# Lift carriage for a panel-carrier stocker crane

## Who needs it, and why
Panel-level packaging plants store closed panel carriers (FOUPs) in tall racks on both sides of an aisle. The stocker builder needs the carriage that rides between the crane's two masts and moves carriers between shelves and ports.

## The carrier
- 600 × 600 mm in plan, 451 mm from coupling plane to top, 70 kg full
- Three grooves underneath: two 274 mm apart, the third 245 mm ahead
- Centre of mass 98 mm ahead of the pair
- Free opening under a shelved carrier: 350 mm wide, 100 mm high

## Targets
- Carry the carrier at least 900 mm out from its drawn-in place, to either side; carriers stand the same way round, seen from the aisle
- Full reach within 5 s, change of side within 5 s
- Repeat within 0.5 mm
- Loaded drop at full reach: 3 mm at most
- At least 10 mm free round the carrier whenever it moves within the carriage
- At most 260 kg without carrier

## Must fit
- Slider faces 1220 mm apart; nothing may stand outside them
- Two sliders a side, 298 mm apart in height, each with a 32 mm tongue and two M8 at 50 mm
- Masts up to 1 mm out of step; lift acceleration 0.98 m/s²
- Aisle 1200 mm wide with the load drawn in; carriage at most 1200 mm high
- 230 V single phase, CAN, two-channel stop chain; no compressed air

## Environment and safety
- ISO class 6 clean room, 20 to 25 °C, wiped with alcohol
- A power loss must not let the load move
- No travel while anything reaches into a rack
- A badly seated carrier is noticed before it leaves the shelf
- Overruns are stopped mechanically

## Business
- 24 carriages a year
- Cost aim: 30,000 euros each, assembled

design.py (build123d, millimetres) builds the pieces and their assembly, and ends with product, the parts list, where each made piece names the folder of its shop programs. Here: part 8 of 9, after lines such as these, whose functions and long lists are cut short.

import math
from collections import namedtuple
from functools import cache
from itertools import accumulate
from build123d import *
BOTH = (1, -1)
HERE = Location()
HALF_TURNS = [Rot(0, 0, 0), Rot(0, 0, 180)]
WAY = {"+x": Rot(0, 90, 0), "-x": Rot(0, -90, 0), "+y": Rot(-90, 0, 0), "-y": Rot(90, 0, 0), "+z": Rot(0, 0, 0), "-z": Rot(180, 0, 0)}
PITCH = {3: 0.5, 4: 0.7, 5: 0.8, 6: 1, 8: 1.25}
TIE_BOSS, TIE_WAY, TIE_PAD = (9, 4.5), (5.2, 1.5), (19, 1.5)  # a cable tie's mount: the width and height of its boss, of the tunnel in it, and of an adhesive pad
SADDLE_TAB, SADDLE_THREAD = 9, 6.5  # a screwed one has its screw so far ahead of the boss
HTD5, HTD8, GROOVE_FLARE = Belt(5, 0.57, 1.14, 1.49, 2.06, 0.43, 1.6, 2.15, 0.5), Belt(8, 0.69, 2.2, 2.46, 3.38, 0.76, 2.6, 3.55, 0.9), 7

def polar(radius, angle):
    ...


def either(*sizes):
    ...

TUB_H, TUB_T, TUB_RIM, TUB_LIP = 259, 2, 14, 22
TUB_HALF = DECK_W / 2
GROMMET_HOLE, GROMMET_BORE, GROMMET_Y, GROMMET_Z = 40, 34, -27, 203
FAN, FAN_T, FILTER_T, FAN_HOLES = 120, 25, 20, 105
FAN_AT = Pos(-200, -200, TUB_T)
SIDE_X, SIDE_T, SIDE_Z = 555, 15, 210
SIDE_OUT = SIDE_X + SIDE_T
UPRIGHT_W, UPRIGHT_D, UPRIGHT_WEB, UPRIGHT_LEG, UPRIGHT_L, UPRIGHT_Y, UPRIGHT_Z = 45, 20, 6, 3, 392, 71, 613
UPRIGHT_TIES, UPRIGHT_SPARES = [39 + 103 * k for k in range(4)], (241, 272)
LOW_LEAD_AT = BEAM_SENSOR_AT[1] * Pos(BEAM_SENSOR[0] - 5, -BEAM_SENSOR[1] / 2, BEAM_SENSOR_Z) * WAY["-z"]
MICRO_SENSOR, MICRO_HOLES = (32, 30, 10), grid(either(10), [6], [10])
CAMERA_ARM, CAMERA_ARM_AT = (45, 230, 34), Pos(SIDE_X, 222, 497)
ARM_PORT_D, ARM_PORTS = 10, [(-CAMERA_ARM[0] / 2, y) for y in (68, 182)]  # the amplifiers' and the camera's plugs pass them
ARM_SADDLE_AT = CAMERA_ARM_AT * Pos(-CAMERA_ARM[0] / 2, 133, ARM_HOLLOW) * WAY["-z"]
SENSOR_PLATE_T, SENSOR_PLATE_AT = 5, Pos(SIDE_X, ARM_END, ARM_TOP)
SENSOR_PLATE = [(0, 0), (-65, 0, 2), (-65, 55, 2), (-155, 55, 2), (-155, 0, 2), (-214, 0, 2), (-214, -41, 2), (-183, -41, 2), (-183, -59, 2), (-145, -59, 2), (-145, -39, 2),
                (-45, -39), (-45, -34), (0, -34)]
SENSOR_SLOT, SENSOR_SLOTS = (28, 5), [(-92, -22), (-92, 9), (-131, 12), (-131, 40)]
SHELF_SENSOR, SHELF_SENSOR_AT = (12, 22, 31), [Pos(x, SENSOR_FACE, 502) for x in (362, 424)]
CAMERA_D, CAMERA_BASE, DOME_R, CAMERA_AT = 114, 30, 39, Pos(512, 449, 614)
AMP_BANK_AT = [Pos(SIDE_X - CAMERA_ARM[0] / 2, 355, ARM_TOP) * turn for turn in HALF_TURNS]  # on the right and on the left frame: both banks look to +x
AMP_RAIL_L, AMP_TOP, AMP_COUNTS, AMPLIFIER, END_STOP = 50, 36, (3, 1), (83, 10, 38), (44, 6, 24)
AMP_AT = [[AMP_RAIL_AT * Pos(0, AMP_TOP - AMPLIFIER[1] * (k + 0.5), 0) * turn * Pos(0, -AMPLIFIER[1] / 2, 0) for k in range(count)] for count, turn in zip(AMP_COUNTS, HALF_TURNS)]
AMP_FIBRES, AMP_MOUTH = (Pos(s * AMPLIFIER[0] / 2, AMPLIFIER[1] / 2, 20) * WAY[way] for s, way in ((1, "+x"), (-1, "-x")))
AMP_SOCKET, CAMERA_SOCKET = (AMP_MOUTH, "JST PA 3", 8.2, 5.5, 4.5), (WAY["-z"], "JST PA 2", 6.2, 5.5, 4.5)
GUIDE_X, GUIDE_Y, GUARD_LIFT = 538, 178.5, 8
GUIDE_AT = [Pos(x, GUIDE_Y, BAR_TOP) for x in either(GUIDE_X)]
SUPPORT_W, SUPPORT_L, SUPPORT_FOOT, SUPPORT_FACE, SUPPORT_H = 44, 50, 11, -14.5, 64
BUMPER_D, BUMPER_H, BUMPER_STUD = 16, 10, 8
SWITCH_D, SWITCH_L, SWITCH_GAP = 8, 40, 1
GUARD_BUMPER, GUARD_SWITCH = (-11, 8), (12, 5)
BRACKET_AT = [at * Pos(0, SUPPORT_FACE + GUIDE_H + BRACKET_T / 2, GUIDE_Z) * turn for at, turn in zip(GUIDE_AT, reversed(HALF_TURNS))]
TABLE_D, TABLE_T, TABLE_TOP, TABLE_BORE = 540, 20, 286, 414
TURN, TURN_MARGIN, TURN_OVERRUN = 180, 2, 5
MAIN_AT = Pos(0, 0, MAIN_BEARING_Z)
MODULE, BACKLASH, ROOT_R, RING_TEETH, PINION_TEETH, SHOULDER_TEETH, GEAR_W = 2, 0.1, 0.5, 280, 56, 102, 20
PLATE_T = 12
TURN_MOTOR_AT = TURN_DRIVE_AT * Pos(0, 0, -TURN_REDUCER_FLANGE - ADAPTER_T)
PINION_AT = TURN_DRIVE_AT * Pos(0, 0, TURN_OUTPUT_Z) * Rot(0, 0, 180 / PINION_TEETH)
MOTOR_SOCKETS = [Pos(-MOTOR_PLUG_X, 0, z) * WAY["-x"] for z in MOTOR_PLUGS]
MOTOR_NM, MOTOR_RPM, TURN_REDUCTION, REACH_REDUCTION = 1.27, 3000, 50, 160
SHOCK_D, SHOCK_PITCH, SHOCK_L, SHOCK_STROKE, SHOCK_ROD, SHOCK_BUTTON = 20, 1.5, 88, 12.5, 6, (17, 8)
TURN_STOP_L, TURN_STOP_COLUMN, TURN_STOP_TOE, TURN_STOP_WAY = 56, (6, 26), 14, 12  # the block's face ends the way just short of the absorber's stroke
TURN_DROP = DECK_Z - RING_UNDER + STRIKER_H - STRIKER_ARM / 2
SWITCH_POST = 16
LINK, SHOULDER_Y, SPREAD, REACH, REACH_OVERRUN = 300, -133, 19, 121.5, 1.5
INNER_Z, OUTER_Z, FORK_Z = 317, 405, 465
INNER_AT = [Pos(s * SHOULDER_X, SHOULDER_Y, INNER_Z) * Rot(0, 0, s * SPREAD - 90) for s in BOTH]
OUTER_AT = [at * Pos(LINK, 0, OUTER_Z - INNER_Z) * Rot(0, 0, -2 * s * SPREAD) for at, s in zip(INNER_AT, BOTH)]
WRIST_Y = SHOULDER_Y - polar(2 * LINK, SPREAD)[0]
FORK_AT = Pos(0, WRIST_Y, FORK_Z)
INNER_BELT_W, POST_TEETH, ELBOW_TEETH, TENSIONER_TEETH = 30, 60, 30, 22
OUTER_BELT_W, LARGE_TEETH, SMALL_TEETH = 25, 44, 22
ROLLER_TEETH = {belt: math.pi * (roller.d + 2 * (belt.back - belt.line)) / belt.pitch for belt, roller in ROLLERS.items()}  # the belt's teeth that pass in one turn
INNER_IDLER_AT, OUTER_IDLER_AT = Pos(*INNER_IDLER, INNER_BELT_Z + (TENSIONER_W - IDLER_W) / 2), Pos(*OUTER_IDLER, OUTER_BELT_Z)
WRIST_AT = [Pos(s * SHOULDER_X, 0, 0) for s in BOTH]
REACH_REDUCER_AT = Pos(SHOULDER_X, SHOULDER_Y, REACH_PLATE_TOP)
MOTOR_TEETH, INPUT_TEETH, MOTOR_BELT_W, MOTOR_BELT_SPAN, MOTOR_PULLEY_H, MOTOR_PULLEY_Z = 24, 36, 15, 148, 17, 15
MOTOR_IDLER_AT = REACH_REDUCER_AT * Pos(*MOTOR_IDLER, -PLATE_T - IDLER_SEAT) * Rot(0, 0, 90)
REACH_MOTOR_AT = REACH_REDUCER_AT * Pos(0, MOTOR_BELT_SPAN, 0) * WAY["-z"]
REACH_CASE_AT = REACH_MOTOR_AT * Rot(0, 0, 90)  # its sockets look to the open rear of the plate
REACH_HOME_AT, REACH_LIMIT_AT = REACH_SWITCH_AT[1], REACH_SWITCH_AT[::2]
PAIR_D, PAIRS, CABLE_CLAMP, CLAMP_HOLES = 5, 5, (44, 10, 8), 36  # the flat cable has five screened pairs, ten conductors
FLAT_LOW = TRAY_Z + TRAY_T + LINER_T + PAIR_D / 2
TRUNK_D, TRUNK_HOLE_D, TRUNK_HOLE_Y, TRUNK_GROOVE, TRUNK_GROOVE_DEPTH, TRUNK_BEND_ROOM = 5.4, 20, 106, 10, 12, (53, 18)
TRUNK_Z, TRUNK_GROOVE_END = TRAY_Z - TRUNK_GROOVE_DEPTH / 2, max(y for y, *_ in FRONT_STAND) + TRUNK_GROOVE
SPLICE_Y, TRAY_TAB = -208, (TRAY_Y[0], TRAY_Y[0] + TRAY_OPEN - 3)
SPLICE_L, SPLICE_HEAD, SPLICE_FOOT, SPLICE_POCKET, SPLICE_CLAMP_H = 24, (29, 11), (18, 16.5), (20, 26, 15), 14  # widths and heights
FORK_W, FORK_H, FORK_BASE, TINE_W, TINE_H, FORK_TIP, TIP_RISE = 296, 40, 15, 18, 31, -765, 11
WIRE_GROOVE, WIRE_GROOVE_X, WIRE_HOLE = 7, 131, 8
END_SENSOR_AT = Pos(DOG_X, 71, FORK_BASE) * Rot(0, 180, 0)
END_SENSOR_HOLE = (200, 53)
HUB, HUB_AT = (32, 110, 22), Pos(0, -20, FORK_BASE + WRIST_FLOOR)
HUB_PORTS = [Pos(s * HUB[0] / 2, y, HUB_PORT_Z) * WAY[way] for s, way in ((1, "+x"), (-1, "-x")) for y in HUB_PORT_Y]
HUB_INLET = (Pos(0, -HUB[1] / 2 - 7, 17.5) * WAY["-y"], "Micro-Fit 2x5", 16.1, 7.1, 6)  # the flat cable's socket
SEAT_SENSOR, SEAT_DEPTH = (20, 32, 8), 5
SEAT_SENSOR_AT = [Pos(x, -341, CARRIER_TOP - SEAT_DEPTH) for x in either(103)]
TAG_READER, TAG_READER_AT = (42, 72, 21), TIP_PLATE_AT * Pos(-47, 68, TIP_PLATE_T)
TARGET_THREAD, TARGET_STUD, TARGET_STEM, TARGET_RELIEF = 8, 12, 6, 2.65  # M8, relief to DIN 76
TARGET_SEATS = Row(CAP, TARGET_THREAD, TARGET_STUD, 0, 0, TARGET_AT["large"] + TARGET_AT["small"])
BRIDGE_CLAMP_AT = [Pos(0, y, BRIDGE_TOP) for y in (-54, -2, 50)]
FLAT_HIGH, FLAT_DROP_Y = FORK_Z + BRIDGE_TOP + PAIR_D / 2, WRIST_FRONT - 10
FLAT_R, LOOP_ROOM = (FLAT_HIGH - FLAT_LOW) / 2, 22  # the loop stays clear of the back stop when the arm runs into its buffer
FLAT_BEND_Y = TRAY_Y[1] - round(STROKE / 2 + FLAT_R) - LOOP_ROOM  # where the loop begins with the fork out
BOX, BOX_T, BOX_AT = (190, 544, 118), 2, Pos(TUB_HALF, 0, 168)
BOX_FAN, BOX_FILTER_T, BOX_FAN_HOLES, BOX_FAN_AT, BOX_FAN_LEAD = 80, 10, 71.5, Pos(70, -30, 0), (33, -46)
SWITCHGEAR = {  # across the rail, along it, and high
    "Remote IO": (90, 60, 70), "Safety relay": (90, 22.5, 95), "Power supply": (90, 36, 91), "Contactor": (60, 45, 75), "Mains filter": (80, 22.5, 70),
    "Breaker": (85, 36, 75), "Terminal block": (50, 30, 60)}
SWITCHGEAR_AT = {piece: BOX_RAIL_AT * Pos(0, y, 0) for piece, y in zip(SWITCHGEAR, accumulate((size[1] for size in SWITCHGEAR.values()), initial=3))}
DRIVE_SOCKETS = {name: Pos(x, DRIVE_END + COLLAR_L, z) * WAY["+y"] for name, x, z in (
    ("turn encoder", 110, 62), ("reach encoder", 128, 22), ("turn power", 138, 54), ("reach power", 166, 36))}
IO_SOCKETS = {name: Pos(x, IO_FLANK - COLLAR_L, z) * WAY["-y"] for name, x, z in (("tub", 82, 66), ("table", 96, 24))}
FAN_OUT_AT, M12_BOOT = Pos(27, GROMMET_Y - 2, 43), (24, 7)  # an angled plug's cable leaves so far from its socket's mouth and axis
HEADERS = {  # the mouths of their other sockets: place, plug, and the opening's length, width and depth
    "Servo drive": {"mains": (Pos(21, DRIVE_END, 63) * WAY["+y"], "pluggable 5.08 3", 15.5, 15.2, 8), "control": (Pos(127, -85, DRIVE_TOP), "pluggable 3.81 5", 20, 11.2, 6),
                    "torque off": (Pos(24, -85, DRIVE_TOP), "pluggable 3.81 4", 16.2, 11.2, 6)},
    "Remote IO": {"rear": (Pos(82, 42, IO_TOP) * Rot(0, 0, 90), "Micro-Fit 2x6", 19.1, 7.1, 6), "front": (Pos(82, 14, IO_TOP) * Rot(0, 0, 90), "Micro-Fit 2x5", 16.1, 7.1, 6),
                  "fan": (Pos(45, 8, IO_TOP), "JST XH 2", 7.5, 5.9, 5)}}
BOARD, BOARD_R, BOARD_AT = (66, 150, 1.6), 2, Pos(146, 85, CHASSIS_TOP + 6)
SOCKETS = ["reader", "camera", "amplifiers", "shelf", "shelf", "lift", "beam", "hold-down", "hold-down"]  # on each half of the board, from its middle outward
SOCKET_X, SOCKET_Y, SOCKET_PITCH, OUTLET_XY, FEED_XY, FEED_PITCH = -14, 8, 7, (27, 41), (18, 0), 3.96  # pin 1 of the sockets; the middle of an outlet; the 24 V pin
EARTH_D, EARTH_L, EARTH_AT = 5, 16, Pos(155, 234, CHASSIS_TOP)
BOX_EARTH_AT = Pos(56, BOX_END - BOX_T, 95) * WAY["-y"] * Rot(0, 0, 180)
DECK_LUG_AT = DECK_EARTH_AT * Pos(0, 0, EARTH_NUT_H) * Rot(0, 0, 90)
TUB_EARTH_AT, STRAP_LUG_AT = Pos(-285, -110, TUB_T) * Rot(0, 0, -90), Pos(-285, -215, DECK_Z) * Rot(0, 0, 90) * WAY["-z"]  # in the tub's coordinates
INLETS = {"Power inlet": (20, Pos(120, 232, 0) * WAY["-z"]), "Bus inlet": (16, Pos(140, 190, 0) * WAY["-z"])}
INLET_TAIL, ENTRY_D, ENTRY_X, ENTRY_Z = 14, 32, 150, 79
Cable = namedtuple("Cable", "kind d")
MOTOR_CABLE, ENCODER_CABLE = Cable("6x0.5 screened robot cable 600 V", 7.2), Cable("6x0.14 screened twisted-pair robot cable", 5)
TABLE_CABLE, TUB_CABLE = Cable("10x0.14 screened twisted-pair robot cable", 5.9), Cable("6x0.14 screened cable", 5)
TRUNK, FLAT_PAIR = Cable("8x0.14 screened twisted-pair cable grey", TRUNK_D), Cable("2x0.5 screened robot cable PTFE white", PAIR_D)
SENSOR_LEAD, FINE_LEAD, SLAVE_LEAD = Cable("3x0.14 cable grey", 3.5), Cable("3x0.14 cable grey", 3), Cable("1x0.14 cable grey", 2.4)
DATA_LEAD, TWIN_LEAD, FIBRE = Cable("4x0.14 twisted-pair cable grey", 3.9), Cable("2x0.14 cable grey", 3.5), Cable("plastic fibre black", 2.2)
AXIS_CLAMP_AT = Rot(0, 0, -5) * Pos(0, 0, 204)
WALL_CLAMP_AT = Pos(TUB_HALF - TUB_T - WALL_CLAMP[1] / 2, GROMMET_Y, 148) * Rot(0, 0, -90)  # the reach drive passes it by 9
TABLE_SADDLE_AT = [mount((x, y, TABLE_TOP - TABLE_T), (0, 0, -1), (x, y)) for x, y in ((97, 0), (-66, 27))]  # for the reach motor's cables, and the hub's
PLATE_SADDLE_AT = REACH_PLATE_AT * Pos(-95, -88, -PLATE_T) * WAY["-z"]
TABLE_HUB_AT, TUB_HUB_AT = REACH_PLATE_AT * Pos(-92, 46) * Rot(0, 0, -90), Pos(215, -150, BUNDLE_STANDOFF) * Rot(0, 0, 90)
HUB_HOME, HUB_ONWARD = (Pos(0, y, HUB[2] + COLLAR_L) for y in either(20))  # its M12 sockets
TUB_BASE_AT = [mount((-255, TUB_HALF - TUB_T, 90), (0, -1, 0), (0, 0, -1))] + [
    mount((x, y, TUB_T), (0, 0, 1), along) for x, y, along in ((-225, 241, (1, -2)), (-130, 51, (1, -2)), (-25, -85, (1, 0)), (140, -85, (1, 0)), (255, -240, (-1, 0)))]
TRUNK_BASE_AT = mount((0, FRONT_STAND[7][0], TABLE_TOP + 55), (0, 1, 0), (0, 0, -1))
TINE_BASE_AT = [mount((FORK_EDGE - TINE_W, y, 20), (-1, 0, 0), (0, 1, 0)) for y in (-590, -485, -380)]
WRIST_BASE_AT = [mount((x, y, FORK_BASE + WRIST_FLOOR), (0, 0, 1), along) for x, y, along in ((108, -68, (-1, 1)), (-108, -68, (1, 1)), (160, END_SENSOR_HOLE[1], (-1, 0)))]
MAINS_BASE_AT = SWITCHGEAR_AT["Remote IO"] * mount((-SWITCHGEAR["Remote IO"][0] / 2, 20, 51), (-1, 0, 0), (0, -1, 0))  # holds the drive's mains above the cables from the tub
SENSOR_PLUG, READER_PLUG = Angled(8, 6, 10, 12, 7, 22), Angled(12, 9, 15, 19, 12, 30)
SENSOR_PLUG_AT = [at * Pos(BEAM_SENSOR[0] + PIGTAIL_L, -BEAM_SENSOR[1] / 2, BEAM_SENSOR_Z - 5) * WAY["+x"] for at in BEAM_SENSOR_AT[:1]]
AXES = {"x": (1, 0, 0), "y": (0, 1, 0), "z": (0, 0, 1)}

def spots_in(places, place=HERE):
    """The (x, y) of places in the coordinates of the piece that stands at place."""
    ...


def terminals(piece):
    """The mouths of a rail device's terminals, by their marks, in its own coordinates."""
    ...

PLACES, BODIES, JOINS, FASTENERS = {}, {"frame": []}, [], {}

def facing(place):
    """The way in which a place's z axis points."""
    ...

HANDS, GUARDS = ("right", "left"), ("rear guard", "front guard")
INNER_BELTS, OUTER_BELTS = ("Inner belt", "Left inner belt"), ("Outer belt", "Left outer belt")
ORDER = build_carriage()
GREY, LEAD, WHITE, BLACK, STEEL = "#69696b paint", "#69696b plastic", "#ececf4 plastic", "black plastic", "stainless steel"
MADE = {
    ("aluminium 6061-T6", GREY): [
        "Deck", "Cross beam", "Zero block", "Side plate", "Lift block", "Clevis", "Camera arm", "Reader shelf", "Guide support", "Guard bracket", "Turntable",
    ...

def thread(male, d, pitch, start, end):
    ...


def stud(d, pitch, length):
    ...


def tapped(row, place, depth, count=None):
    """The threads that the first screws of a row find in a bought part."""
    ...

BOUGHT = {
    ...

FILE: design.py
    "Board standoff": {"bought": "STANDOFF M3x10"},
    "Switch nut": {"bought": "ISO4035 M8x1"},
    "Thin nut M16": {"bought": "ISO4035 M16x1.5"},
    "Thin nut M20": {"bought": "ISO4035 M20x1.5"},
}
OWN_THREADS = {
    "Fork": tapped(TARGET_SEATS, HERE, TARGET_STUD + 2),
    **{piece: stud(TARGET_THREAD, PITCH[TARGET_THREAD], TARGET_STUD) for piece in ("Large target", "Small target")},
    "Switch post": [thread(False, SWITCH_D, 1, *((x, 0, -TURN_DROP) for x in either(SWITCH_POST / 2)))],
    "Turn stop": [thread(False, SHOCK_D, SHOCK_PITCH, *((0, y, -TURN_DROP) for y in either(TURN_STOP_L / 2)))],
    "Reach plate": [thread(False, SWITCH_D, 1, *((*spots_in([REACH_HOME_AT])[0], z) for z in (-PLATE_T, 0)))],
    "Guide support": [thread(False, SWITCH_D, 1, *((*GUARD_SWITCH, z) for z in (0, SUPPORT_FOOT)))],
}
PIECES = {
    **{piece: {"folder": piece.lower().replace(" ", "_"), "material": material, "finish": finish} for (material, finish), pieces in MADE.items() for piece in pieces},
    **BOUGHT,
    **FASTENERS,
}
for piece, threads in OWN_THREADS.items():
    PIECES[piece]["threads"] = threads
for piece in ("Countersunk screw M3x8", "Button screw M3x14"):
    PIECES[piece]["finish"] = STEEL
PIECES["Control box"]["inside"] = "#c4c4d2 paint"


# ================================================================ motion
def hinge(name, on, moves, place, **more):
    return {"name": name, "type": "hinge", "on": on, "moves": moves, "at": list(place.position), "axis": [0, 0, 1], **more}


JOINTS = [
    hinge("turn", "frame", "table", MAIN_AT, range=[-TURN_MARGIN, TURN + TURN_MARGIN], after={"reach": REACH}),
    hinge("reach", "table", "right inner", INNER_AT[0], range=[0, REACH]),
    hinge("left shoulder", "table", "left inner", INNER_AT[1]),
    *[hinge(f"{hand} elbow", f"{hand} inner", f"{hand} outer", at) for hand, at in zip(HANDS, OUTER_AT)],
    hinge("wrist", "right outer", "fork", FORK_AT * WRIST_AT[0]),
    hinge("pinion", "frame", "pinion", PINION_AT),
    hinge("turn motor", "frame", "turn rotor", TURN_MOTOR_AT),
    hinge("reach input", "table", "reach input", REACH_REDUCER_AT),
    hinge("reach motor", "table", "reach rotor", REACH_MOTOR_AT),
    hinge("motor belt idler", "table", "table idler", MOTOR_IDLER_AT),
    *[hinge(f"{hand} inner idler", f"{hand} inner", f"{hand} inner idler", at * INNER_IDLER_AT) for hand, at in zip(HANDS, INNER_AT)],
    *[hinge(f"{hand} outer idler", f"{hand} outer", f"{hand} outer idler", at * OUTER_IDLER_AT) for hand, at in zip(HANDS, OUTER_AT)],
    *[{"name": body, "type": "slide", "on": "frame", "moves": body, "at": list((turn * BRACKET_AT[0]).position), "axis": [0, 0, 1], "range": [0, GUARD_LIFT], "holds_by": "load"}
      for turn, body in zip(HALF_TURNS, GUARDS)],
]
STOPS = [
    {"joint": "rear guard", "at": 0, "between": ["Guard bracket-1", "Bumper-1"]},
    {"joint": "rear guard", "at": GUARD_LIFT, "between": ["Guide block-1", "Guide support-1"]},
    {"joint": "front guard", "at": 0, "between": ["Guard bracket-3", "Bumper-3"]},
    {"joint": "front guard", "at": GUARD_LIFT, "between": ["Guide block-3", "Guide support-3"]},
]
COUPLES = [
    {"follows": "pinion", "drive": "turn", "ratio": -RING_TEETH / PINION_TEETH, "between": ["Turn pinion-1", "Ring gear-1"]},
    {"follows": "turn motor", "drive": "pinion", "ratio": -TURN_REDUCTION, "between": ["Wave generator-1", "Turn reducer output-1"], "unit": True},
    {"follows": "reach input", "drive": "reach", "ratio": -REACH_REDUCTION, "between": ["Reach reducer input-1", "Reach reducer output-1"], "unit": True},
    {"follows": "reach motor", "drive": "reach input", "ratio": INPUT_TEETH / MOTOR_TEETH, "between": ["Motor pulley-1", "Input pulley-1"], "belt": "Motor belt-1"},
    {"follows": "left shoulder", "drive": "reach", "ratio": -1, "between": ["Shoulder gear-2", "Shoulder gear-1"]},
    # each link carries its belt round a pulley that stands still on the body before it, so the next joint turns the other way
    {"follows": "right elbow", "drive": "reach", "ratio": -POST_TEETH / ELBOW_TEETH, "between": ["Elbow pulley-1", "Shoulder pulley-1"], "belt": "Inner belt-1"},
    {"follows": "left elbow", "drive": "left shoulder", "ratio": -POST_TEETH / ELBOW_TEETH, "between": ["Elbow pulley-2", "Shoulder pulley-2"], "belt": "Left inner belt-1"},
    {"follows": "wrist", "drive": "right elbow", "ratio": -SMALL_TEETH / LARGE_TEETH, "between": ["Wrist pulley-1", "Fixed pulley-1"], "belt": "Outer belt-1"},
    *[{"follows": f"{hand} inner idler", "drive": f"{hand} elbow", "ratio": ELBOW_TEETH / TENSIONER_TEETH, "between": [f"Toothed idler-{n}", f"Elbow pulley-{n}"], "belt": f"{INNER_BELTS[n - 1]}-1"}
      for n, hand in zip((1, 2), HANDS)],
    *[{"follows": f"{hand} outer idler", "drive": f"{hand} elbow", "ratio": SMALL_TEETH / ROLLER_TEETH[HTD8], "between": [f"Outer idler roller-{n}", f"Fixed pulley-{n}"], "belt": f"{OUTER_BELTS[n - 1]}-1"}
      for n, hand in zip((1, 2), HANDS)],
    {"follows": "motor belt idler", "drive": "reach input", "ratio": -INPUT_TEETH / ROLLER_TEETH[HTD5], "between": ["Idler roller-1", "Input pulley-1"], "belt": "Motor belt-1",
     "crossed": True},  # it runs on the belt's back
]
TURN_RATIO, REACH_RATIO = TURN_REDUCTION * RING_TEETH / PINION_TEETH, REACH_REDUCTION * INPUT_TEETH / MOTOR_TEETH
DRIVES = [  # the reducers' limits, but for the peak torque of the reach: the servo drive limits that to what the inner belts bear
    {"joint": "turn", "by": ["Motor case-1", "Motor shaft-1"], "rated": 190, "peak": 475, "speed": 6 * MOTOR_RPM / TURN_RATIO, "brake": True},
    {"joint": "reach", "by": ["Motor case-2", "Motor shaft-2"], "rated": 137, "peak": 333, "speed": 6 * MOTOR_RPM / REACH_RATIO, "brake": True},
]


# ================================================================ wiring
# Supplies
#   mains: 230 V single phase and earth, 6 A, from the crane's trailing cable: power inlet, breaker (10 A), filter, contactor, servo drive;
#          the power supply is fed from the filter's line side
#   earth: from the power inlet to the terminal block, and from a terminal of its own to each of filter, power supply, drive, and the studs of plate, box and deck;
#          from the deck to the tub; the motors by their power cables; the screens end on the shells of their M12 plugs
#   control: 24 V, 3.75 A (3.25 A with everything on): safety relay, contactor, remote IO (on to the drive's logic and brakes), and the sensor board with its fuses;
#          its 0 V is bonded to earth at the terminal block (PELV, IEC 60204-1)
#   fieldbus and two-channel stop chain: from the crane by the bus inlet, to remote IO (on to the drive) and safety relay
# The stop buttons and the door interlock are the stocker's. Their chain drops the safety relay, which opens the contactor and takes the drive's torque off; the brakes close.
# Remote IO
#   inputs 1 to 3: turn switches; 4 to 6: reach switches; 7 and 8: seat sensors; 9: end sensor; 10: safety relay; 11 to 26: the side frames' sensors, by the sensor board
#   turn and travel are free only while the end sensor and the reach's home switch both say that the fork is home
#   outputs 1 and 2: the fans of tub and box; serial ports 1 and 2: code readers; 3: tag reader; the cameras take only 24 V, and record on their own cards
HARNESSES = []
LIVE, NEUTRAL, EARTH, BOND = "1.5 mm2 brown 600 V", "1.5 mm2 blue 600 V", "1.5 mm2 green-yellow", "2.5 mm2 green-yellow"
PLUS, MINUS, CONTROL = "0.75 mm2 red", "0.75 mm2 white", "0.5 mm2 violet"
COLOURS = ["white", "brown", "green", "yellow", "grey", "pink", "blue", "red", "black", "violet", "grey-pink", "red-blue"]  # DIN 47100
SENSOR_PINS, DATA_PINS = (1, 3, 4), (1, 3, 2, 4)  # of M8 and M12 plugs: 24 V, 0 V and the signals, IEC 60947-5-2
MAINS_AMPS, MOTOR_AMPS, BRAKE_AMPS, SIGNAL_AMPS = 6, 2.8, 0.35, 0.01
NUMBERED = "a sleeve with the socket's number"
X, Y, Z = AXES.values()
SWITCH_TAIL = Pos(0, 0, -SWITCH_L) * WAY["-z"]
DEVICES = dict(zip(("io", "relay", "supply", "contactor", "filter", "breaker", "block"), SWITCHGEAR))


def spot(point):
    return point.position if isinstance(point, Location) else Vector(point)


def bundle(*cables):
    return cables[0].d if len(cables) == 1 else 1.2 * math.hypot(*(cable.d for cable in cables))


def sensor_cores(supply, amps, *signals, ground="0V"):
    """The cores (net, colour, amps) of a sensor's lead."""
    colours = ("white", "black")[-len(signals):]
    return [(supply, "brown", amps), (ground, "blue", amps), *((net, colour, SIGNAL_AMPS) for net, colour in zip(signals, colours))]


class Harness:
    """Wires and cables that are laid right after a copy or a module is put on. Places, points and ways are given in its frame."""

    def __init__(self, name, after, frame=HERE):
        self.frame, self.ends, self.holds, self.runs, self.wires, self.cables = frame, {}, {}, [], [], []
        HARNESSES.append({"name": name, "after": after, "ends": self.ends, "holds": self.holds, "runs": self.runs, "wires": self.wires, "cables": self.cables})

    def point(self, point):
        return [round(v, 2) for v in (self.frame * Pos(spot(point))).position]

    def way(self, way):
        return [round(v, 4) for v in ((self.frame * Pos(Vector(way))).position - self.frame.position).normalized()]

    def nearest(self, piece, point):
        gaps = [(at.position - Vector(self.point(point))).length for at in PLACES[piece]]
        return f"{piece}-{gaps.index(min(gaps)) + 1}"

    def end(self, name, piece, by, place, bend=None, **more):
        """A plug or terminal that comes out along its place's z axis, with its pins along x; bend is the way in which the cable leaves an angled one."""
        out = place.z_axis.direction
        ways = {"out": out, "row": out.cross(Vector(bend)), "exit": bend} if bend else {"out": out, "row": place.x_axis.direction}
        self.ends[name] = {"on": self.nearest(piece, place), "by": by, "at": self.point(place), **{word: self.way(way) for word, way in ways.items()}, **more}
        return name

    def angled(self, name, piece, by, drawn, plug, place):
        boot = place * Pos(plug.boot, 0, plug.cable) * WAY["+x"]
        return self.end(name, piece, by, boot, drawn=self.nearest(drawn, place)), boot.position

    def header(self, piece, name):
        place, plug, *_ = HEADERS[piece][name]
        return self.end(name, piece, plug, place), place.position

    def socket(self, ref, **more):
        self.ends[ref] = {"board": "Sensor board-1", "ref": ref, **more}
        return ref

    def ring(self, name, piece, place, **more):
        """A ring lug on a stud that stands along its place's z axis; the wire leaves along x."""
        return self.end(name, piece, f"ring M{EARTH_D}", place * Rot(0, 0, 180) * WAY["-x"], **more)

    def ferrules(self, name, device, marks):
        """The ends of wires in terminals of one tier of a rail device. Gives their middle."""
        piece = DEVICES[device]
        mouths = {mark: SWITCHGEAR_AT[piece] * terminals(piece)[mark] for mark in marks.split()}
        middle = sum((mouth.position for mouth in mouths.values()), Vector()) / len(mouths)
        self.end(name, piece, "ferrule", Location(Plane(middle, x_dir=Y, z_dir=facing([*mouths.values()][0]))), pins={mark: self.point(mouth) for mark, mouth in mouths.items()})
        return middle

    def hold(self, name, point, along, **how):
        self.holds[name] = {**how, "at": self.point(point), "along": self.way(along)}
        return name

    def clamp(self, name, piece, point, along, **more):
        return self.hold(name, point, along, by=self.nearest(piece, point), **more)

    def tie(self, name, piece, place, *cables, **more):
        """Ties the cables on the saddle or base at the place."""
        return self.hold(name, on_mount(piece, place, *cables), place.y_axis.direction, tie=self.nearest(piece, place), **more)

    def hang(self, *via, **more):
        """A run of springy cable: ends and holds in turn, each with the free length to the next and the points that it is led by."""
        self.runs.append({"via": [item if isinstance(item, (str, int, float)) else self.point(item) for item in via], **more})

    def dress(self, *via, **more):
        """A run that is bent by hand at its points, and so has their length."""
        self.hang(*via, dressed=True, **more)

    def cable(self, cable, start, end, cores, start_pins=None, end_pins=None):
        pins = [map(str, given or range(1, len(cores) + 1)) for given in (start_pins, end_pins)]
        self.cables.append({"kind": cable.kind, "d": cable.d, "from": start, "to": end, "cores": [[net, a, b, *rest] for (net, *rest), a, b in zip(cores, *pins)]})


def on_mount(piece, place, *cables, ahead=0):
    """The middle of a bundle on a tie's saddle or base, or so far ahead of it."""
    return (place * Pos(0, ahead - (SADDLE_TAB if piece == "Tie saddle" else 0), TIE_BOSS[1] + bundle(*cables) / 2)).position


def wire_reach_switches():
    """From under the reach plate, up through its window to the table's hub."""
    loom, leads = Harness("Reach switches", "Shoulder gear-2"), [SENSOR_LEAD] * 3
    saddle = loom.tie("saddle", "Tie saddle", PLATE_SADDLE_AT, *leads)
    before, behind = (on_mount("Tie saddle", PLATE_SADDLE_AT, *leads, ahead=y) for y in (25, -20))
    for k, (name, at, port) in enumerate(zip(("out limit", "home", "in limit"), PLACES["Proximity switch"][3:], HUB_PORTS)):
        tail, port = at * SWITCH_TAIL, TABLE_HUB_AT * port
        side = before + (math.copysign(20, tail.position.X - before.X), -15, -3)
        toward = Vector(side.X - tail.position.X, side.Y - tail.position.Y).normalized()
        switch = loom.end(name, "Proximity switch", "M8 3", tail, toward, keyed=NUMBERED)
        plug = loom.end(f"port {k + 1}", "Switch hub", "M8 4", port, (0, 0, -1), keyed=NUMBERED)
        x, y, _ = spot(port * Pos(0, 0, 18))
        loom.dress(switch, spot(tail * Pos(0, 0, 18)) + toward * 18, Vector(*tuple(spot(tail) + toward * 50)[:2], side.Z), side, before, saddle)
        loom.dress(saddle, behind, (x, y, before.Z), plug)
        loom.cable(SENSOR_LEAD, switch, plug, sensor_cores("24V_TABLE", 0.02, f"I{k + 4}"), SENSOR_PINS, SENSOR_PINS)


def wire_fork():
    """The sensors' own leads lie in the tines' grooves; their plugs are fitted inside the wrist."""
    loom, low, over = Harness("Fork sensors", "Post block-1", FORK_AT), FORK_H - WIRE_GROOVE / 2, FORK_H + 2.5

    def to_port(k, lead, sensor, cores, pins):
        plug = loom.end(f"port {k + 1}", "Sensor hub", "M8 4", HUB_AT * HUB_PORTS[k], fitted_in_place=True, keyed=NUMBERED)
        loom.cable(lead, sensor, plug, cores, None, pins)
        return HUB_AT * HUB_PORTS[k] * Pos(0, 0, 44), plug

    for s, hand, at, base, leads, k, signal in zip(BOTH, HANDS, SEAT_SENSOR_AT[::-1], WRIST_BASE_AT, ([FINE_LEAD, DATA_LEAD], [FINE_LEAD]), (0, 3), ("I7", "I8")):
        x, tail = s * WIRE_GROOVE_X, at * Pos(0, SEAT_SENSOR[1] / 2, SEAT_SENSOR[2] / 2) * WAY["+y"]
        seat = loom.end(f"{hand} seat", "Seat sensor", "lead", tail)
        front, rear = (loom.hold(f"{hand} groove {n}", (x, y, low), Y, by="glue", on="Fork-1") for n, y in ((1, -225), (2, -150)))
        floor = loom.tie(f"{hand} base", "Tie base", base, *leads)
        loom.dress(seat, tail * Pos(0, 0, 13), (x, -292, over), (x, -270, low - 1.5), front, rear, (x, -112, low), on_mount("Tie base", base, *leads, ahead=-32), floor)
        loom.dress(floor, on_mount("Tie base", base, *leads, ahead=21), *to_port(k, FINE_LEAD, seat, sensor_cores("24V_TABLE", 0.03, signal), SENSOR_PINS))
    tail = TAG_READER_AT * Pos(0, TAG_READER[1] / 2, 6) * WAY["+y"]
    tag, ties = loom.end("tag reader", "Tag reader", "lead", tail), [loom.tie(f"tine {k + 1}", "Tie base", at, DATA_LEAD) for k, at in enumerate(TINE_BASE_AT)]
    first, last = (on_mount("Tie base", TINE_BASE_AT[k], DATA_LEAD, ahead=y) for k, y in ((0, -22), (-1, 18)))
    loom.dress(tag, tail * Pos(0, 0, 15), first, *ties, last, (113, -338, last.Z), (113, -312, last.Z), (113, -292, over + 1), (WIRE_GROOVE_X, -268, over + 1), (WIRE_GROOVE_X, -245, low + 1), "right groove 1")
    loom.dress("right base", on_mount("Tie base", WRIST_BASE_AT[0], FINE_LEAD, DATA_LEAD, ahead=18),
               *to_port(1, DATA_LEAD, tag, sensor_cores("24V_TABLE", 0.09, "COM3_A", "COM3_B"), DATA_PINS))
    tail, (x, y) = END_SENSOR_AT * Pos(0, 0, MICRO_SENSOR[2] / 2) * WAY["-y"], END_SENSOR_HOLE
    sensor, floor = loom.end("end sensor", "End sensor", "lead", tail), loom.tie("rear base", "Tie base", WRIST_BASE_AT[2], FINE_LEAD)
    (corner, plug), z = to_port(2, FINE_LEAD, sensor, sensor_cores("24V_TABLE", 0.03, "I9"), SENSOR_PINS), on_mount("Tie base", WRIST_BASE_AT[2], FINE_LEAD).Z
    loom.dress(sensor, (x, y - 1, tail.position.Z), (x, y - 1, z + 8), (x - 25, y, z), floor, (corner.position.X, y, z), corner, plug)


def wire_flat_cable():
    """Flat cable, splice and trunk come as one. Five screened pairs: 24 V, each of three sensors with a 0 V, and the tag reader's RS-485."""
    loom, back = Harness("Trunk", "Flat cable splice-1"), SPLICE_Y + SPLICE_L / 2
    splice = loom.end("splice", "Flat cable splice", "mould", Pos(0, back, TRUNK_Z) * WAY["+y"])
    plug = loom.end("table hub", "Switch hub", "M12 8", TABLE_HUB_AT * HUB_ONWARD)
    bush = loom.clamp("bush", "Trunk grommet", (0, TRUNK_HOLE_Y, TABLE_TOP - TABLE_T / 2), Z)
    base = loom.tie("base", "Tie base", TRUNK_BASE_AT, TRUNK)
    loom.hang(splice, 363, (0, TRUNK_HOLE_Y - 36, TRUNK_Z), (0, TRUNK_HOLE_Y - 11, TRUNK_Z - 6), (0, TRUNK_HOLE_Y - 2, TRUNK_Z - 30), base, 66, bush)
    loom.hang(bush, 145, plug)
    nets = ["0V", "24V_TABLE", "I7", "I8", "COM3_A", "COM3_B", "0V", "I9"]
    loom.cable(TRUNK, splice, plug, [(net, colour, 0.2 if "V" in net else SIGNAL_AMPS) for net, colour in zip(nets, COLOURS)])

    loom, (mouth, housing, *_) = Harness("Flat cable", "Cable bridge-1"), HUB_INLET
    splice = loom.end("splice", "Flat cable splice", "mould", Pos(0, back, FLAT_LOW) * WAY["+y"])
    plug = loom.end("wrist hub", "Sensor hub", housing, FORK_AT * HUB_AT * mouth)
    spots = [spot(FORK_AT * at * Pos(0, 0, PAIR_D / 2)) for at in reversed(BRIDGE_CLAMP_AT)]
    clamps = [loom.clamp(f"clamp {k + 1}", "Cable clamp", point, Y, row=list(X)) for k, point in enumerate(spots)]
    loop = [(0, FLAT_BEND_Y + y, FLAT_LOW + FLAT_R + z) for y, z in (polar(FLAT_R, angle) for angle in range(-90, 91, 15))]
    loom.hang(splice, round(2 * FLAT_BEND_Y - back - spots[0].Y + math.pi * FLAT_R), *loop, clamps[0], cover="bonded")
    for k in range(1, len(clamps)):
        loom.hang(clamps[k - 1], round(spots[k - 1].Y - spots[k].Y), clamps[k], cover="bonded")
    drop, low = WRIST_Y + FLAT_DROP_Y, FORK_Z + spot(HUB_AT * mouth).Z
    loom.hang(clamps[-1], 186, (0, drop + 30, FLAT_HIGH), (0, drop, FLAT_HIGH - 25), (0, drop, low + 25), (0, drop + 25, low), plug, cover="bonded")
    for k, pair in enumerate((("24V_TABLE", "0V"), ("I7", "0V"), ("I8", "0V"), ("I9", "0V"), ("COM3_A", "COM3_B"))):
        pins = (k + 1, k + 1 + PAIRS)
        loom.cable(FLAT_PAIR, splice, plug, [(net, colour, SIGNAL_AMPS if k else 0.2) for net, colour in zip(pair, COLOURS[2 * k:])], pins, pins)


def wire_main_cables():
    """Six cables with a moulded M12 plug at each end, from the drive and the remote IO through the header's grommet and clamp. Three go on up the turn axis."""
    loom, marks = Harness("Main cables", "@switchgear"), "coding, and coloured rings for turn and reach"
    wall, axis = loom.clamp("wall", "Wall clamp", WALL_CLAMP_AT, Z), loom.clamp("axis", "Bundle clamp", AXIS_CLAMP_AT, Z)
    fan = loom.hold("fan", BOX_AT * FAN_OUT_AT, X)
    saddle, arch = loom.tie("motor saddle", "Tie saddle", TABLE_SADDLE_AT[0], MOTOR_CABLE, ENCODER_CABLE), loom.tie("hub saddle", "Tie saddle", TABLE_SADDLE_AT[1], TABLE_CABLE)
    loom.hang(fan, 89, (TUB_HALF - TUB_T, GROMMET_Y, GROMMET_Z), wall)
    loom.hang(wall, 480, (255, -23, 50), (150, -14, 26), (45, -4, 62), axis)
    loom.hang(axis, 122, (12, 0, 240), saddle)

    def in_box(name, piece, by, mouth):
        """Its angled plug is so turned that the cable lies in one arc."""
        chord = FAN_OUT_AT.position - spot(mouth * Pos(0, 0, M12_BOOT[0]))
        half = math.atan2(chord.Z, -chord.X)
        plug = loom.end(f"{name} out", piece, by, BOX_AT * mouth, (-math.cos(2 * half), 0, math.sin(2 * half)), keyed=marks)
        loom.hang(plug, round(chord.length * half / math.sin(half) - M12_BOOT[1]), fan)
        return plug

    for motor, at, start, bend, lengths in (("turn", TURN_MOTOR_AT, wall, (1, -1, 0), (275, 295)), ("reach", REACH_CASE_AT, saddle, X, (185, 150))):
        power = [*((f"{motor.upper()}_{phase}", colour, MOTOR_AMPS) for phase, colour in zip("UVW", ("brown", "black", "grey"))),
                 *((f"{motor.upper()}_BRAKE{pole}", colour, BRAKE_AMPS) for pole, colour in (("+", "red"), ("-", "white"))), ("PE", "green-yellow", 0)]
        encoder = [(f"{motor.upper()}_{net}", colour, 0.15 if "V" in net else SIGNAL_AMPS) for net, colour in zip(("0V", "5V", "DATA+", "DATA-", "CELL+", "CELL-"), COLOURS)]
        for kind, by, cable, cores, mouth, length in zip(("power", "encoder"), ("M12 power 6", "M12 8"), (MOTOR_CABLE, ENCODER_CABLE), (power, encoder), MOTOR_SOCKETS, lengths):
            name = f"{motor} {kind}"
            loom.hang(start, length, loom.end(name, "Motor case", by, at * mouth, bend))
            loom.cable(cable, in_box(name, "Servo drive", by, DRIVE_SOCKETS[name]), name, cores)
    colours = ["brown", "blue", "white", "green", "pink", "yellow", "black", "grey", "red", "violet"]  # of twelve-pole M12 cables
    loom.hang(axis, 98, arch, 121, loom.end("table hub", "Switch hub", "M12 12", TABLE_HUB_AT * HUB_HOME))
    loom.hang(wall, 180, loom.end("tub hub", "Switch hub", "M12 12", TUB_HUB_AT * HUB_HOME, (1, 2, 0), after="@tub"))
    for name, cable, signals in (("table", TABLE_CABLE, ["I4", "I5", "I6", "I7", "I8", "I9", "COM3_A", "COM3_B"]), ("tub", TUB_CABLE, ["I1", "I2", "I3", "Q1"])):
        cores = [(net, colour, SIGNAL_AMPS if net[0] in "IC" else 0.3) for net, colour in zip((f"24V_{name.upper()}", "0V", *signals), colours)]
        loom.cable(cable, in_box(name, "Remote IO", "M12 12", IO_SOCKETS[name]), f"{name} hub", cores)

def wire_tub():
    """Tied into the tub on the bench; the switches are plugged through its open sides once it hangs."""
    loom, pair, three = Harness("Tub", "Fan-1"), [SENSOR_LEAD] * 2, [SENSOR_LEAD, SENSOR_LEAD, TWIN_LEAD]
    loads = [pair, pair, pair, three, three, [SENSOR_LEAD]]
    ties = [loom.tie(f"base {k + 1}", "Tie base", at, *leads) for k, (at, leads) in enumerate(zip(TUB_BASE_AT, loads))]

    def near(k, ahead):
        return on_mount("Tie base", TUB_BASE_AT[k], *loads[k], ahead=ahead)

    def port(k, *via):
        mouth = TUB_HUB_AT * HUB_PORTS[k]
        plug = loom.end(f"port {k + 1}", "Switch hub", "M8 4", mouth, keyed=NUMBERED)
        loom.dress(*via, (mouth.position.X, via[-1].Y, mouth.position.Z), plug)
        return plug

    loom.dress(ties[0], (*tuple(near(0, 0))[:2], near(1, 0).Z), ties[1], ties[2], near(3, -37), ties[3], ties[4])
    for k, (name, at, base, number) in enumerate(zip(("low limit", "home", "high limit"), PLACES["Proximity switch"], (0, 0, 5), (0, 1, 4))):
        switch = loom.end(name, "Proximity switch", "M8 3", at * SWITCH_TAIL, after="@tub", keyed=NUMBERED)
        corner = spot(at * SWITCH_TAIL * Pos(0, 0, 45))
        loom.dress(switch, corner, near(base, -35), ties[base])
        last = 4 if base == 0 else base
        loom.cable(SENSOR_LEAD, switch, port(number, ties[last], near(last, 16)), sensor_cores("24V_TUB", 0.02, f"I{k + 1}"), SENSOR_PINS, SENSOR_PINS)
    tail = FAN_AT * Pos(FAN / 2, 40, FILTER_T + 4) * WAY["+x"]
    fan = loom.end("fan", "Fan", "lead", tail)
    loom.dress(fan, tail * Pos(0, 0, 15), near(3, -30), ties[3])
    loom.cable(TWIN_LEAD, fan, port(2, ties[4], near(4, 16)), [("Q1", "red", 0.21), ("0V", "black", 0.21)], None, (4, 3))

    loom = Harness("Tub earth", loom.nearest("Earth stud", TUB_EARTH_AT))
    middle = (TUB_EARTH_AT.position.Y + STRAP_LUG_AT.position.Y) / 2
    stud, deck = loom.ring("tub", "Earth stud", TUB_EARTH_AT), loom.ring("deck", "Deck", STRAP_LUG_AT, after="@tub")
    loom.dress(stud, *((at.position.X, middle, spot(at * Pos(0, 0, 3)).Z) for at in (TUB_EARTH_AT, STRAP_LUG_AT)), deck)
    loom.wires.append(["PE", "tub.1", "deck.1", BOND])


def link(loom, start, end, x, wires, z=None):
    """Wires (net, size, amps) between two rows of terminals ("device marks"), by way of the plane x and, if given, the level z."""
    (first, a), (second, b) = (row.split(" ", 1) for row in (start, end))
    p, q = loom.ferrules(start, first, a), loom.ferrules(end, second, b)
    loom.dress(start, (x, p.Y, p.Z), *((x, y, z) for y in (p.Y, q.Y) if z), (x, q.Y, q.Z), end)
    loom.wires += [[net, f"{start}.{m}", f"{end}.{n}", *rest] for (net, *rest), m, n in zip(wires, a.split(), b.split())]


def comb(loom, x, z, branches):
    """A tied trunk along the rail at (x, z). Each branch {name: {end: "device marks"}} drops to it from its rows of terminals. Gives the branches' places."""
    places = {}
    for name, rows in branches.items():
        middles = {end: loom.ferrules(end, *row.split(" ", 1)) for end, row in rows.items()}
        places[name] = Vector(x, sum(p.Y for p in middles.values()) / len(middles), z)
        loom.hold(name, places[name], Y)
        for end, p in middles.items():
            loom.dress(end, (x, p.Y, p.Z), name)
    loom.dress(*branches, cover="ties")
    return places


def wire_mains():
    """On the mounting plate, before it goes into the box. Behind the contactor, mains runs on the rail's inner side and 24 V on its outer."""
    loom = Harness("Mains", "Terminal block-1", BOX_AT)
    link(loom, "breaker 2 4", "filter L1 N1", 10, [("L_1", LIVE, MAINS_AMPS), ("N_1", NEUTRAL, MAINS_AMPS)])
    link(loom, "filter L3 N3", "contactor 1 3", 123, [("L_2", LIVE, MAINS_AMPS), ("N_2", NEUTRAL, MAINS_AMPS)])
    x, z = 9, 34
    places = comb(loom, x, z, {"at filter": {"filter": "filter L2 N2"}, "at contactor": {"contactor": "contactor 2 4"}, "at supply": {"supply": "supply L N PE"}})
    block, (drive, mouth) = loom.ferrules("block", "block", "6 7"), loom.header("Servo drive", "mains")
    wires = [Cable(LIVE, 3)] * 3
    base = loom.tie("base", "Tie base", MAINS_BASE_AT, *wires)
    loom.dress("block", (26, block.Y, block.Z), (x, block.Y - 20, z), "at filter")
    loom.dress("at supply", places["at supply"] - (0, 22, 0), on_mount("Tie base", MAINS_BASE_AT, *wires, ahead=-22), base, on_mount("Tie base", MAINS_BASE_AT, *wires, ahead=22),
               mouth + (0, 35, 0), drive, cover="ties")
    loom.wires += [["L_1", "filter.L2", "supply.L", LIVE, 0.6], ["N_1", "filter.N2", "supply.N", NEUTRAL, 0.6], ["PE", "block.6", "supply.PE", EARTH],
                   ["L_3", "contactor.2", "mains.1", LIVE, MAINS_AMPS], ["N_3", "contactor.4", "mains.2", NEUTRAL, MAINS_AMPS], ["PE", "block.7", "mains.3", EARTH]]

    loom = Harness("Plate earth", "Terminal block-1", BOX_AT)
    link(loom, "block 1", "filter PE", 121, [("PE", EARTH)], 38)
    link(loom, "block 2", "supply M5", 124.5, [("PE>0V", EARTH)], 34)
    block, lug = loom.ferrules("block 5", "block", "5"), EARTH_AT * Rot(0, 0, 150)
    loom.dress("block 5", (116, block.Y, block.Z), lug * Pos(26, 0, 3), loom.ring("plate", "Earth stud", lug))
    loom.wires.append(["PE", "block 5.5", "plate.1", BOND])


def wire_control():
    """On the mounting plate: 24 V, the contactor's coil and feedback, the drive's two plugs, and the sensor board's outlets."""
    loom, x, z = Harness("Control", "Terminal block-1", BOX_AT), 128.5, 50
    places = comb(loom, x, z, {"at relay": {"contacts": "relay 33 34 S33 S34", "relay": "relay Y32 A1 A2"}, "at supply": {"plus": "supply P1 P2 P3 P4", "minus": "supply M1 M2 M3 M4"}})
    for end, marks, branch in (("io", "I10 24V 0V", "at relay"), ("contactor", "A1 A2 21 22", "at supply")):
        _, y, top = loom.ferrules(end, end, marks)
        loom.dress(end, (x, y, top), (x, y, z), branch)
    feed = spot(BOARD_AT * Pos(FEED_XY[0], FEED_XY[1] - FEED_PITCH / 2))
    loom.dress("at supply", (x, BOARD_AT.position.Y, z), (feed.X, feed.Y, z), loom.socket("J1"))
    for k, (plus, minus, to, back, amps) in enumerate((("24V", "0V", "io.24V", "io.0V", 2), ("24V", "0V", "relay.A1", "relay.A2", 0.1), ("24V>VIN", "0V>GND", "J1.1", "J1.2", 1.2)), 1):
        loom.wires += [[plus, f"plus.P{k}", to, PLUS, amps], [minus, f"minus.M{k}", back, MINUS, amps]]
    loom.wires += [["24V", "plus.P4", "contacts.33", PLUS, 0.15], ["COIL", "contacts.34", "contactor.A1", CONTROL, 0.15], ["0V", "minus.M4", "contactor.A2", MINUS, 0.15],
                   ["S33", "contacts.S33", "contactor.21", CONTROL, 0.05], ["S34", "contacts.S34", "contactor.22", CONTROL, 0.05], ["I10", "relay.Y32", "io.I10", CONTROL, SIGNAL_AMPS]]

    loom, top = Harness("Drive control", "Terminal block-1", BOX_AT), 97
    start, (plug, mouth) = loom.ferrules("io", "io", "U24 U0 H2 L2"), loom.header("Servo drive", "control")
    loom.dress("io", (x, start.Y, start.Z), (x, start.Y - 25, top), (mouth.X, mouth.Y, top), plug, cover="twisted")
    loom.wires += [["24V", "io.U24", "control.1", PLUS, 1.3], ["0V", "io.U0", "control.2", MINUS, 1.3],
                   ["CAN_H", "io.H2", "control.4", "0.25 mm2 grey", SIGNAL_AMPS], ["CAN_L", "io.L2", "control.5", "0.25 mm2 pink", SIGNAL_AMPS]]
    start, (plug, mouth) = loom.ferrules("relay", "relay", "13 14 23 24"), loom.header("Servo drive", "torque off")
    loom.dress("relay", (10, start.Y, start.Z), (14, start.Y - 30, top), (mouth.X, mouth.Y, top), plug, cover="yellow sleeve")
    loom.wires += [[net, f"relay.{mark}", f"{plug}.{k}", CONTROL, 0.05] for k, (net, mark) in enumerate((("STO1_OUT", 13), ("STO1", 14), ("STO2_OUT", 23), ("STO2", 24)), 1)]

    loom, top, inputs = Harness("Board outlets", "Terminal block-1", BOX_AT), 108, iter(range(11, 27))
    for k, (end, half) in enumerate(zip(BOTH, ("rear", "front"))):
        outlet, (plug, mouth) = loom.socket(f"J{(k + 1) * (len(SOCKETS) + 1) + 1}", keyed=NUMBERED), loom.header("Remote IO", half)
        x, y, _ = spot(BOARD_AT * Pos(OUTLET_XY[0], end * OUTLET_XY[1]))
        loom.dress(outlet, (x, y, top), (mouth.X + 45, mouth.Y, top), (mouth.X, mouth.Y, top), plug, cover="twisted")
        signals = ["1B", "1A", "2B", "2A", "3C", "3B", "3A", *(f"{n}A" for n in range(4, len(SOCKETS) + 1))]
        spare = ["2A", "2B", *(f"3{letter}" for letter in "ABC"[AMP_COUNTS[k]:])]
        nets = {pin: f"{half.upper()}_{name}>" + (f"COM{k + 1}_{name[1]}" if name[0] == "1" else f"I{next(inputs)}") for pin, name in enumerate(signals, 1) if name not in spare}
        for n, (pin, net) in enumerate([*nets.items(), (len(signals) + 1, "GND>0V")]):
            loom.wires.append([net, f"{outlet}.{pin}", f"{plug}.{n + 1}", f"0.25 mm2 {COLOURS[n]}", SIGNAL_AMPS])


def wire_box():
    """What joins the box to the switchgear once that is in: the inlets' and the fan's own leads, and the earths of box and deck."""
    loom = Harness("Power inlet", "@switchgear", BOX_AT)
    tail = INLETS["Power inlet"][1] * Pos(0, 0, -INLET_TAIL) * WAY["-z"]
    inlet, (x, y, _) = loom.end("inlet", "Power inlet", "lead", tail, pitch=4), tail.position
    branch, breaker, block = loom.hold("branch", (x - 6, y + 4, 44), Z), loom.ferrules("breaker", "breaker", "1 3"), loom.ferrules("block", "block", "3")
    loom.dress(inlet, (x, y, 20), (x - 6, y + 4, 34), branch)
    loom.dress(branch, (x - 6, y + 4, 66), (x + 12, y - 12, breaker.Z), (x + 12, breaker.Y, breaker.Z), "breaker")
    loom.dress(branch, (x - 6, block.Y, block.Z), "block")
    loom.wires += [["L", "inlet.1", "breaker.1", LIVE, MAINS_AMPS], ["N", "inlet.2", "breaker.3", NEUTRAL, MAINS_AMPS], ["PE", "inlet.3", "block.3", EARTH]]

    loom, x, z = Harness("Bus inlet", "@switchgear", BOX_AT), 122, 28
    tail = INLETS["Bus inlet"][1] * Pos(0, 0, -INLET_TAIL) * WAY["-z"]
    inlet, relay, io = loom.end("inlet", "Bus inlet", "lead", tail, pitch=1.5), loom.ferrules("relay", "relay", "S11 S12 S21 S22"), loom.ferrules("io", "io", "H1 L1 G1")
    branch = loom.hold("branch", (x - 4, relay.Y + 16, z), Y)
    loom.dress(inlet, (tail.position.X, tail.position.Y, z), (x - 4, 165, z), branch, cover="twisted")
    for end, (_, y, top) in (("relay", relay), ("io", io)):
        loom.dress(branch, (x, y, z), (x, y, top), end, cover="twisted")
    goals = [*((mark, f"relay.{mark}") for mark in ("S11", "S12", "S21", "S22")), ("CAN_H", "io.H1"), ("CAN_L", "io.L1"), ("CAN_GND", "io.G1")]
    loom.wires += [[net, f"inlet.{k + 1}", goal, f"0.25 mm2 {COLOURS[k]}", 0.05] for k, (net, goal) in enumerate(goals)]

    loom, top = Harness("Box fan", "@switchgear", BOX_AT), 104
    fan, (plug, mouth) = loom.end("motor", "Box fan", "lead", Pos(*BOX_FAN_LEAD)), loom.header("Remote IO", "fan")
    loom.ends[plug]["fitted_in_place"] = True
    loom.dress(fan, (*BOX_FAN_LEAD, top), (mouth.X, mouth.Y, top), plug)
    loom.cable(TWIN_LEAD, fan, plug, [("Q2", "red", 0.15), ("0V", "black", 0.15)])

    loom = Harness("Box earth", "@switchgear", BOX_AT)
    for name, piece, lug, mark in (("deck", "Deck earth stud", DECK_LUG_AT, "9"), ("box", "Earth stud", BOX_EARTH_AT, "10")):
        (_, y, z), corner = loom.ferrules(f"block {mark}", "block", mark), spot(lug * Pos(30, 0, 3))
        loom.dress(f"block {mark}", (25, y, z), (25, y, corner.Z - 12), corner, loom.ring(name, piece, lug))
        loom.wires.append(["PE", f"block {mark}.{mark}", f"{name}.1", BOND])


def amplifier_ports(hand, mouth):
    """One mouth of each amplifier of a side frame, from the top down."""
    k = HANDS.index(hand)
    return [AMP_BANK_AT[k] * at * mouth for at in AMP_AT[k]]


# A lead to the sensor board: its socket, its end at the device and the pins there, its cable, the supply's amps, and its signals' letters.
Lead = namedtuple("Lead", "socket end pins cable amps signals")


def upright_leads(loom, hand, end):
    """The hold-down switch's and the beam sensor's, down the upright's channel and through the side plate's window. Gives them, and their way as far as the strut."""
    x, y = SIDE_OUT + UPRIGHT_D - 3, end * UPRIGHT_Y - UPRIGHT_W / 2 + UPRIGHT_LEG + 3
    upright = loom.nearest("Upright", (x, y, UPRIGHT_Z))
    heights = [UPRIGHT_Z + z for z in UPRIGHT_TIES[2::-1]]
    ties = [loom.hold(f"{hand} upright {k + 1}", (x, y, z), Z, tie=upright) for k, z in enumerate(heights)]
    guide = GUIDE_AT[1] if end > 0 else HALF_TURNS[1] * GUIDE_AT[0]
    tail = guide * Pos(*GUARD_SWITCH, SUPPORT_FOOT + BUMPER_H - SWITCH_GAP) * SWITCH_TAIL
    leads = [Lead("hold-down", loom.end(f"{hand} hold-down", "Proximity switch", "M8 3", tail), SENSOR_PINS, SENSOR_LEAD, 0.02, "A")]
    corner, edge = spot(tail * Pos(0, 0, 48)), UPRIGHT_Y + UPRIGHT_W / 2
    loom.dress(leads[0].end, corner, (x + 7, end * (edge + 8), corner.Z - 8), (x + 7, end * (edge - 8), corner.Z - 30), (x, y, heights[0] + 18), ties[0])
    if hand == "right" and end > 0:
        leads.append(Lead("beam", loom.end("beam sensor", "Low beam sensor", "lead", LOW_LEAD_AT), None, SENSOR_LEAD, 0.04, "A"))
        below = spot(LOW_LEAD_AT * Pos(0, 0, 44))
        loom.dress("beam sensor", below, (x + 7, y - 17, below.Z - 18), (x + 7, y, below.Z - 33), (x, y, heights[1] + 22), ties[1])
    elif hand == "right":
        plug, boot = loom.angled("beam sensor", "Beam sensor", "M8 3", "Sensor plug", SENSOR_PLUG, SENSOR_PLUG_AT[0])
        leads.append(Lead("beam", plug, SENSOR_PINS, SENSOR_LEAD, 0.04, "A"))
        loom.dress(plug, boot - (0, 0, 14), (x + 7, y, boot.Z - 50), (x, y, heights[0] + 22), ties[0])
    loom.dress(*ties)
    return leads, [ties[-1], (x, y, 622), (x - 6, end * 78, 590), (SIDE_X - 7, end * 92, 583)]


def arm_leads(loom, hand):
    """The shelf sensors', the camera's and the amplifiers', through the camera arm's pocket. Gives them, and their way down to the strut."""
    (amp_x, amp_y, top), camera_port = (spot(CAMERA_ARM_AT * Pos(*port, CAMERA_ARM[2])) for port in ARM_PORTS)
    held = [SENSOR_LEAD, SENSOR_LEAD, TWIN_LEAD]
    saddle, (x, _, z) = loom.tie("arm", "Tie saddle", ARM_SADDLE_AT, *held), on_mount("Tie saddle", ARM_SADDLE_AT, *held)
    under = spot(SENSOR_PLATE_AT * Pos(SENSOR_SLOTS[0][0], SENSOR_PLATE_T / 2, SENSOR_PLATE[-3][1] - 3))
    edge, drop = loom.hold("sensor plate", under, X, tie=loom.nearest("Sensor plate", under)), loom.hold("under arm", (x, amp_y, z - 26), Z)
    leads = []
    for k, at in enumerate(SHELF_SENSOR_AT):
        tail = at * Pos(0, 6, 0) * WAY["-z"]
        leads.append(Lead("shelf", loom.end(f"shelf {k + 1}", "Shelf sensor", "lead", tail), None, SENSOR_LEAD, 0.04, "A"))
        corner = spot(tail * Pos(0, 0, 19 - 4 * k))
        loom.dress(leads[-1].end, corner, *[(SHELF_SENSOR_AT[1].position.X, corner.Y, corner.Z)][k:], under - (12, 0, 0), edge)
    loom.dress(edge, (x, under.Y, under.Z), (x, camera_port.Y + 16, under.Z + 3), (x, camera_port.Y - 22, z), saddle)
    leads.append(Lead("camera", loom.end("camera", "Dome camera", CAMERA_SOCKET[1], CAMERA_AT * CAMERA_SOCKET[0]), None, TWIN_LEAD, 0.17, ""))
    loom.dress("camera", (*tuple(CAMERA_AT.position)[:2], top + 14), camera_port + (0, 0, 14), (x, camera_port.Y, z), saddle)
    loom.dress(saddle, (x, amp_y, z), drop)
    for k, port in enumerate(amplifier_ports(hand, AMP_MOUTH)):  # the top one feeds the others
        plug = loom.end(f"amplifier {k + 1}", "Fibre amplifier", AMP_SOCKET[1], port, keyed=NUMBERED)
        leads.append(Lead("amplifiers", plug, [3], SLAVE_LEAD, 0, "ABC"[k]) if k else Lead("amplifiers", plug, None, SENSOR_LEAD, 0.15, "A"))
        loom.dress(plug, (port.position.X, amp_y, port.position.Z), (amp_x, amp_y, top + 10), drop)
    return leads, [drop, (x, amp_y, z - 40), (x + 5, 272, 440), (x + 5, 277, 410)]
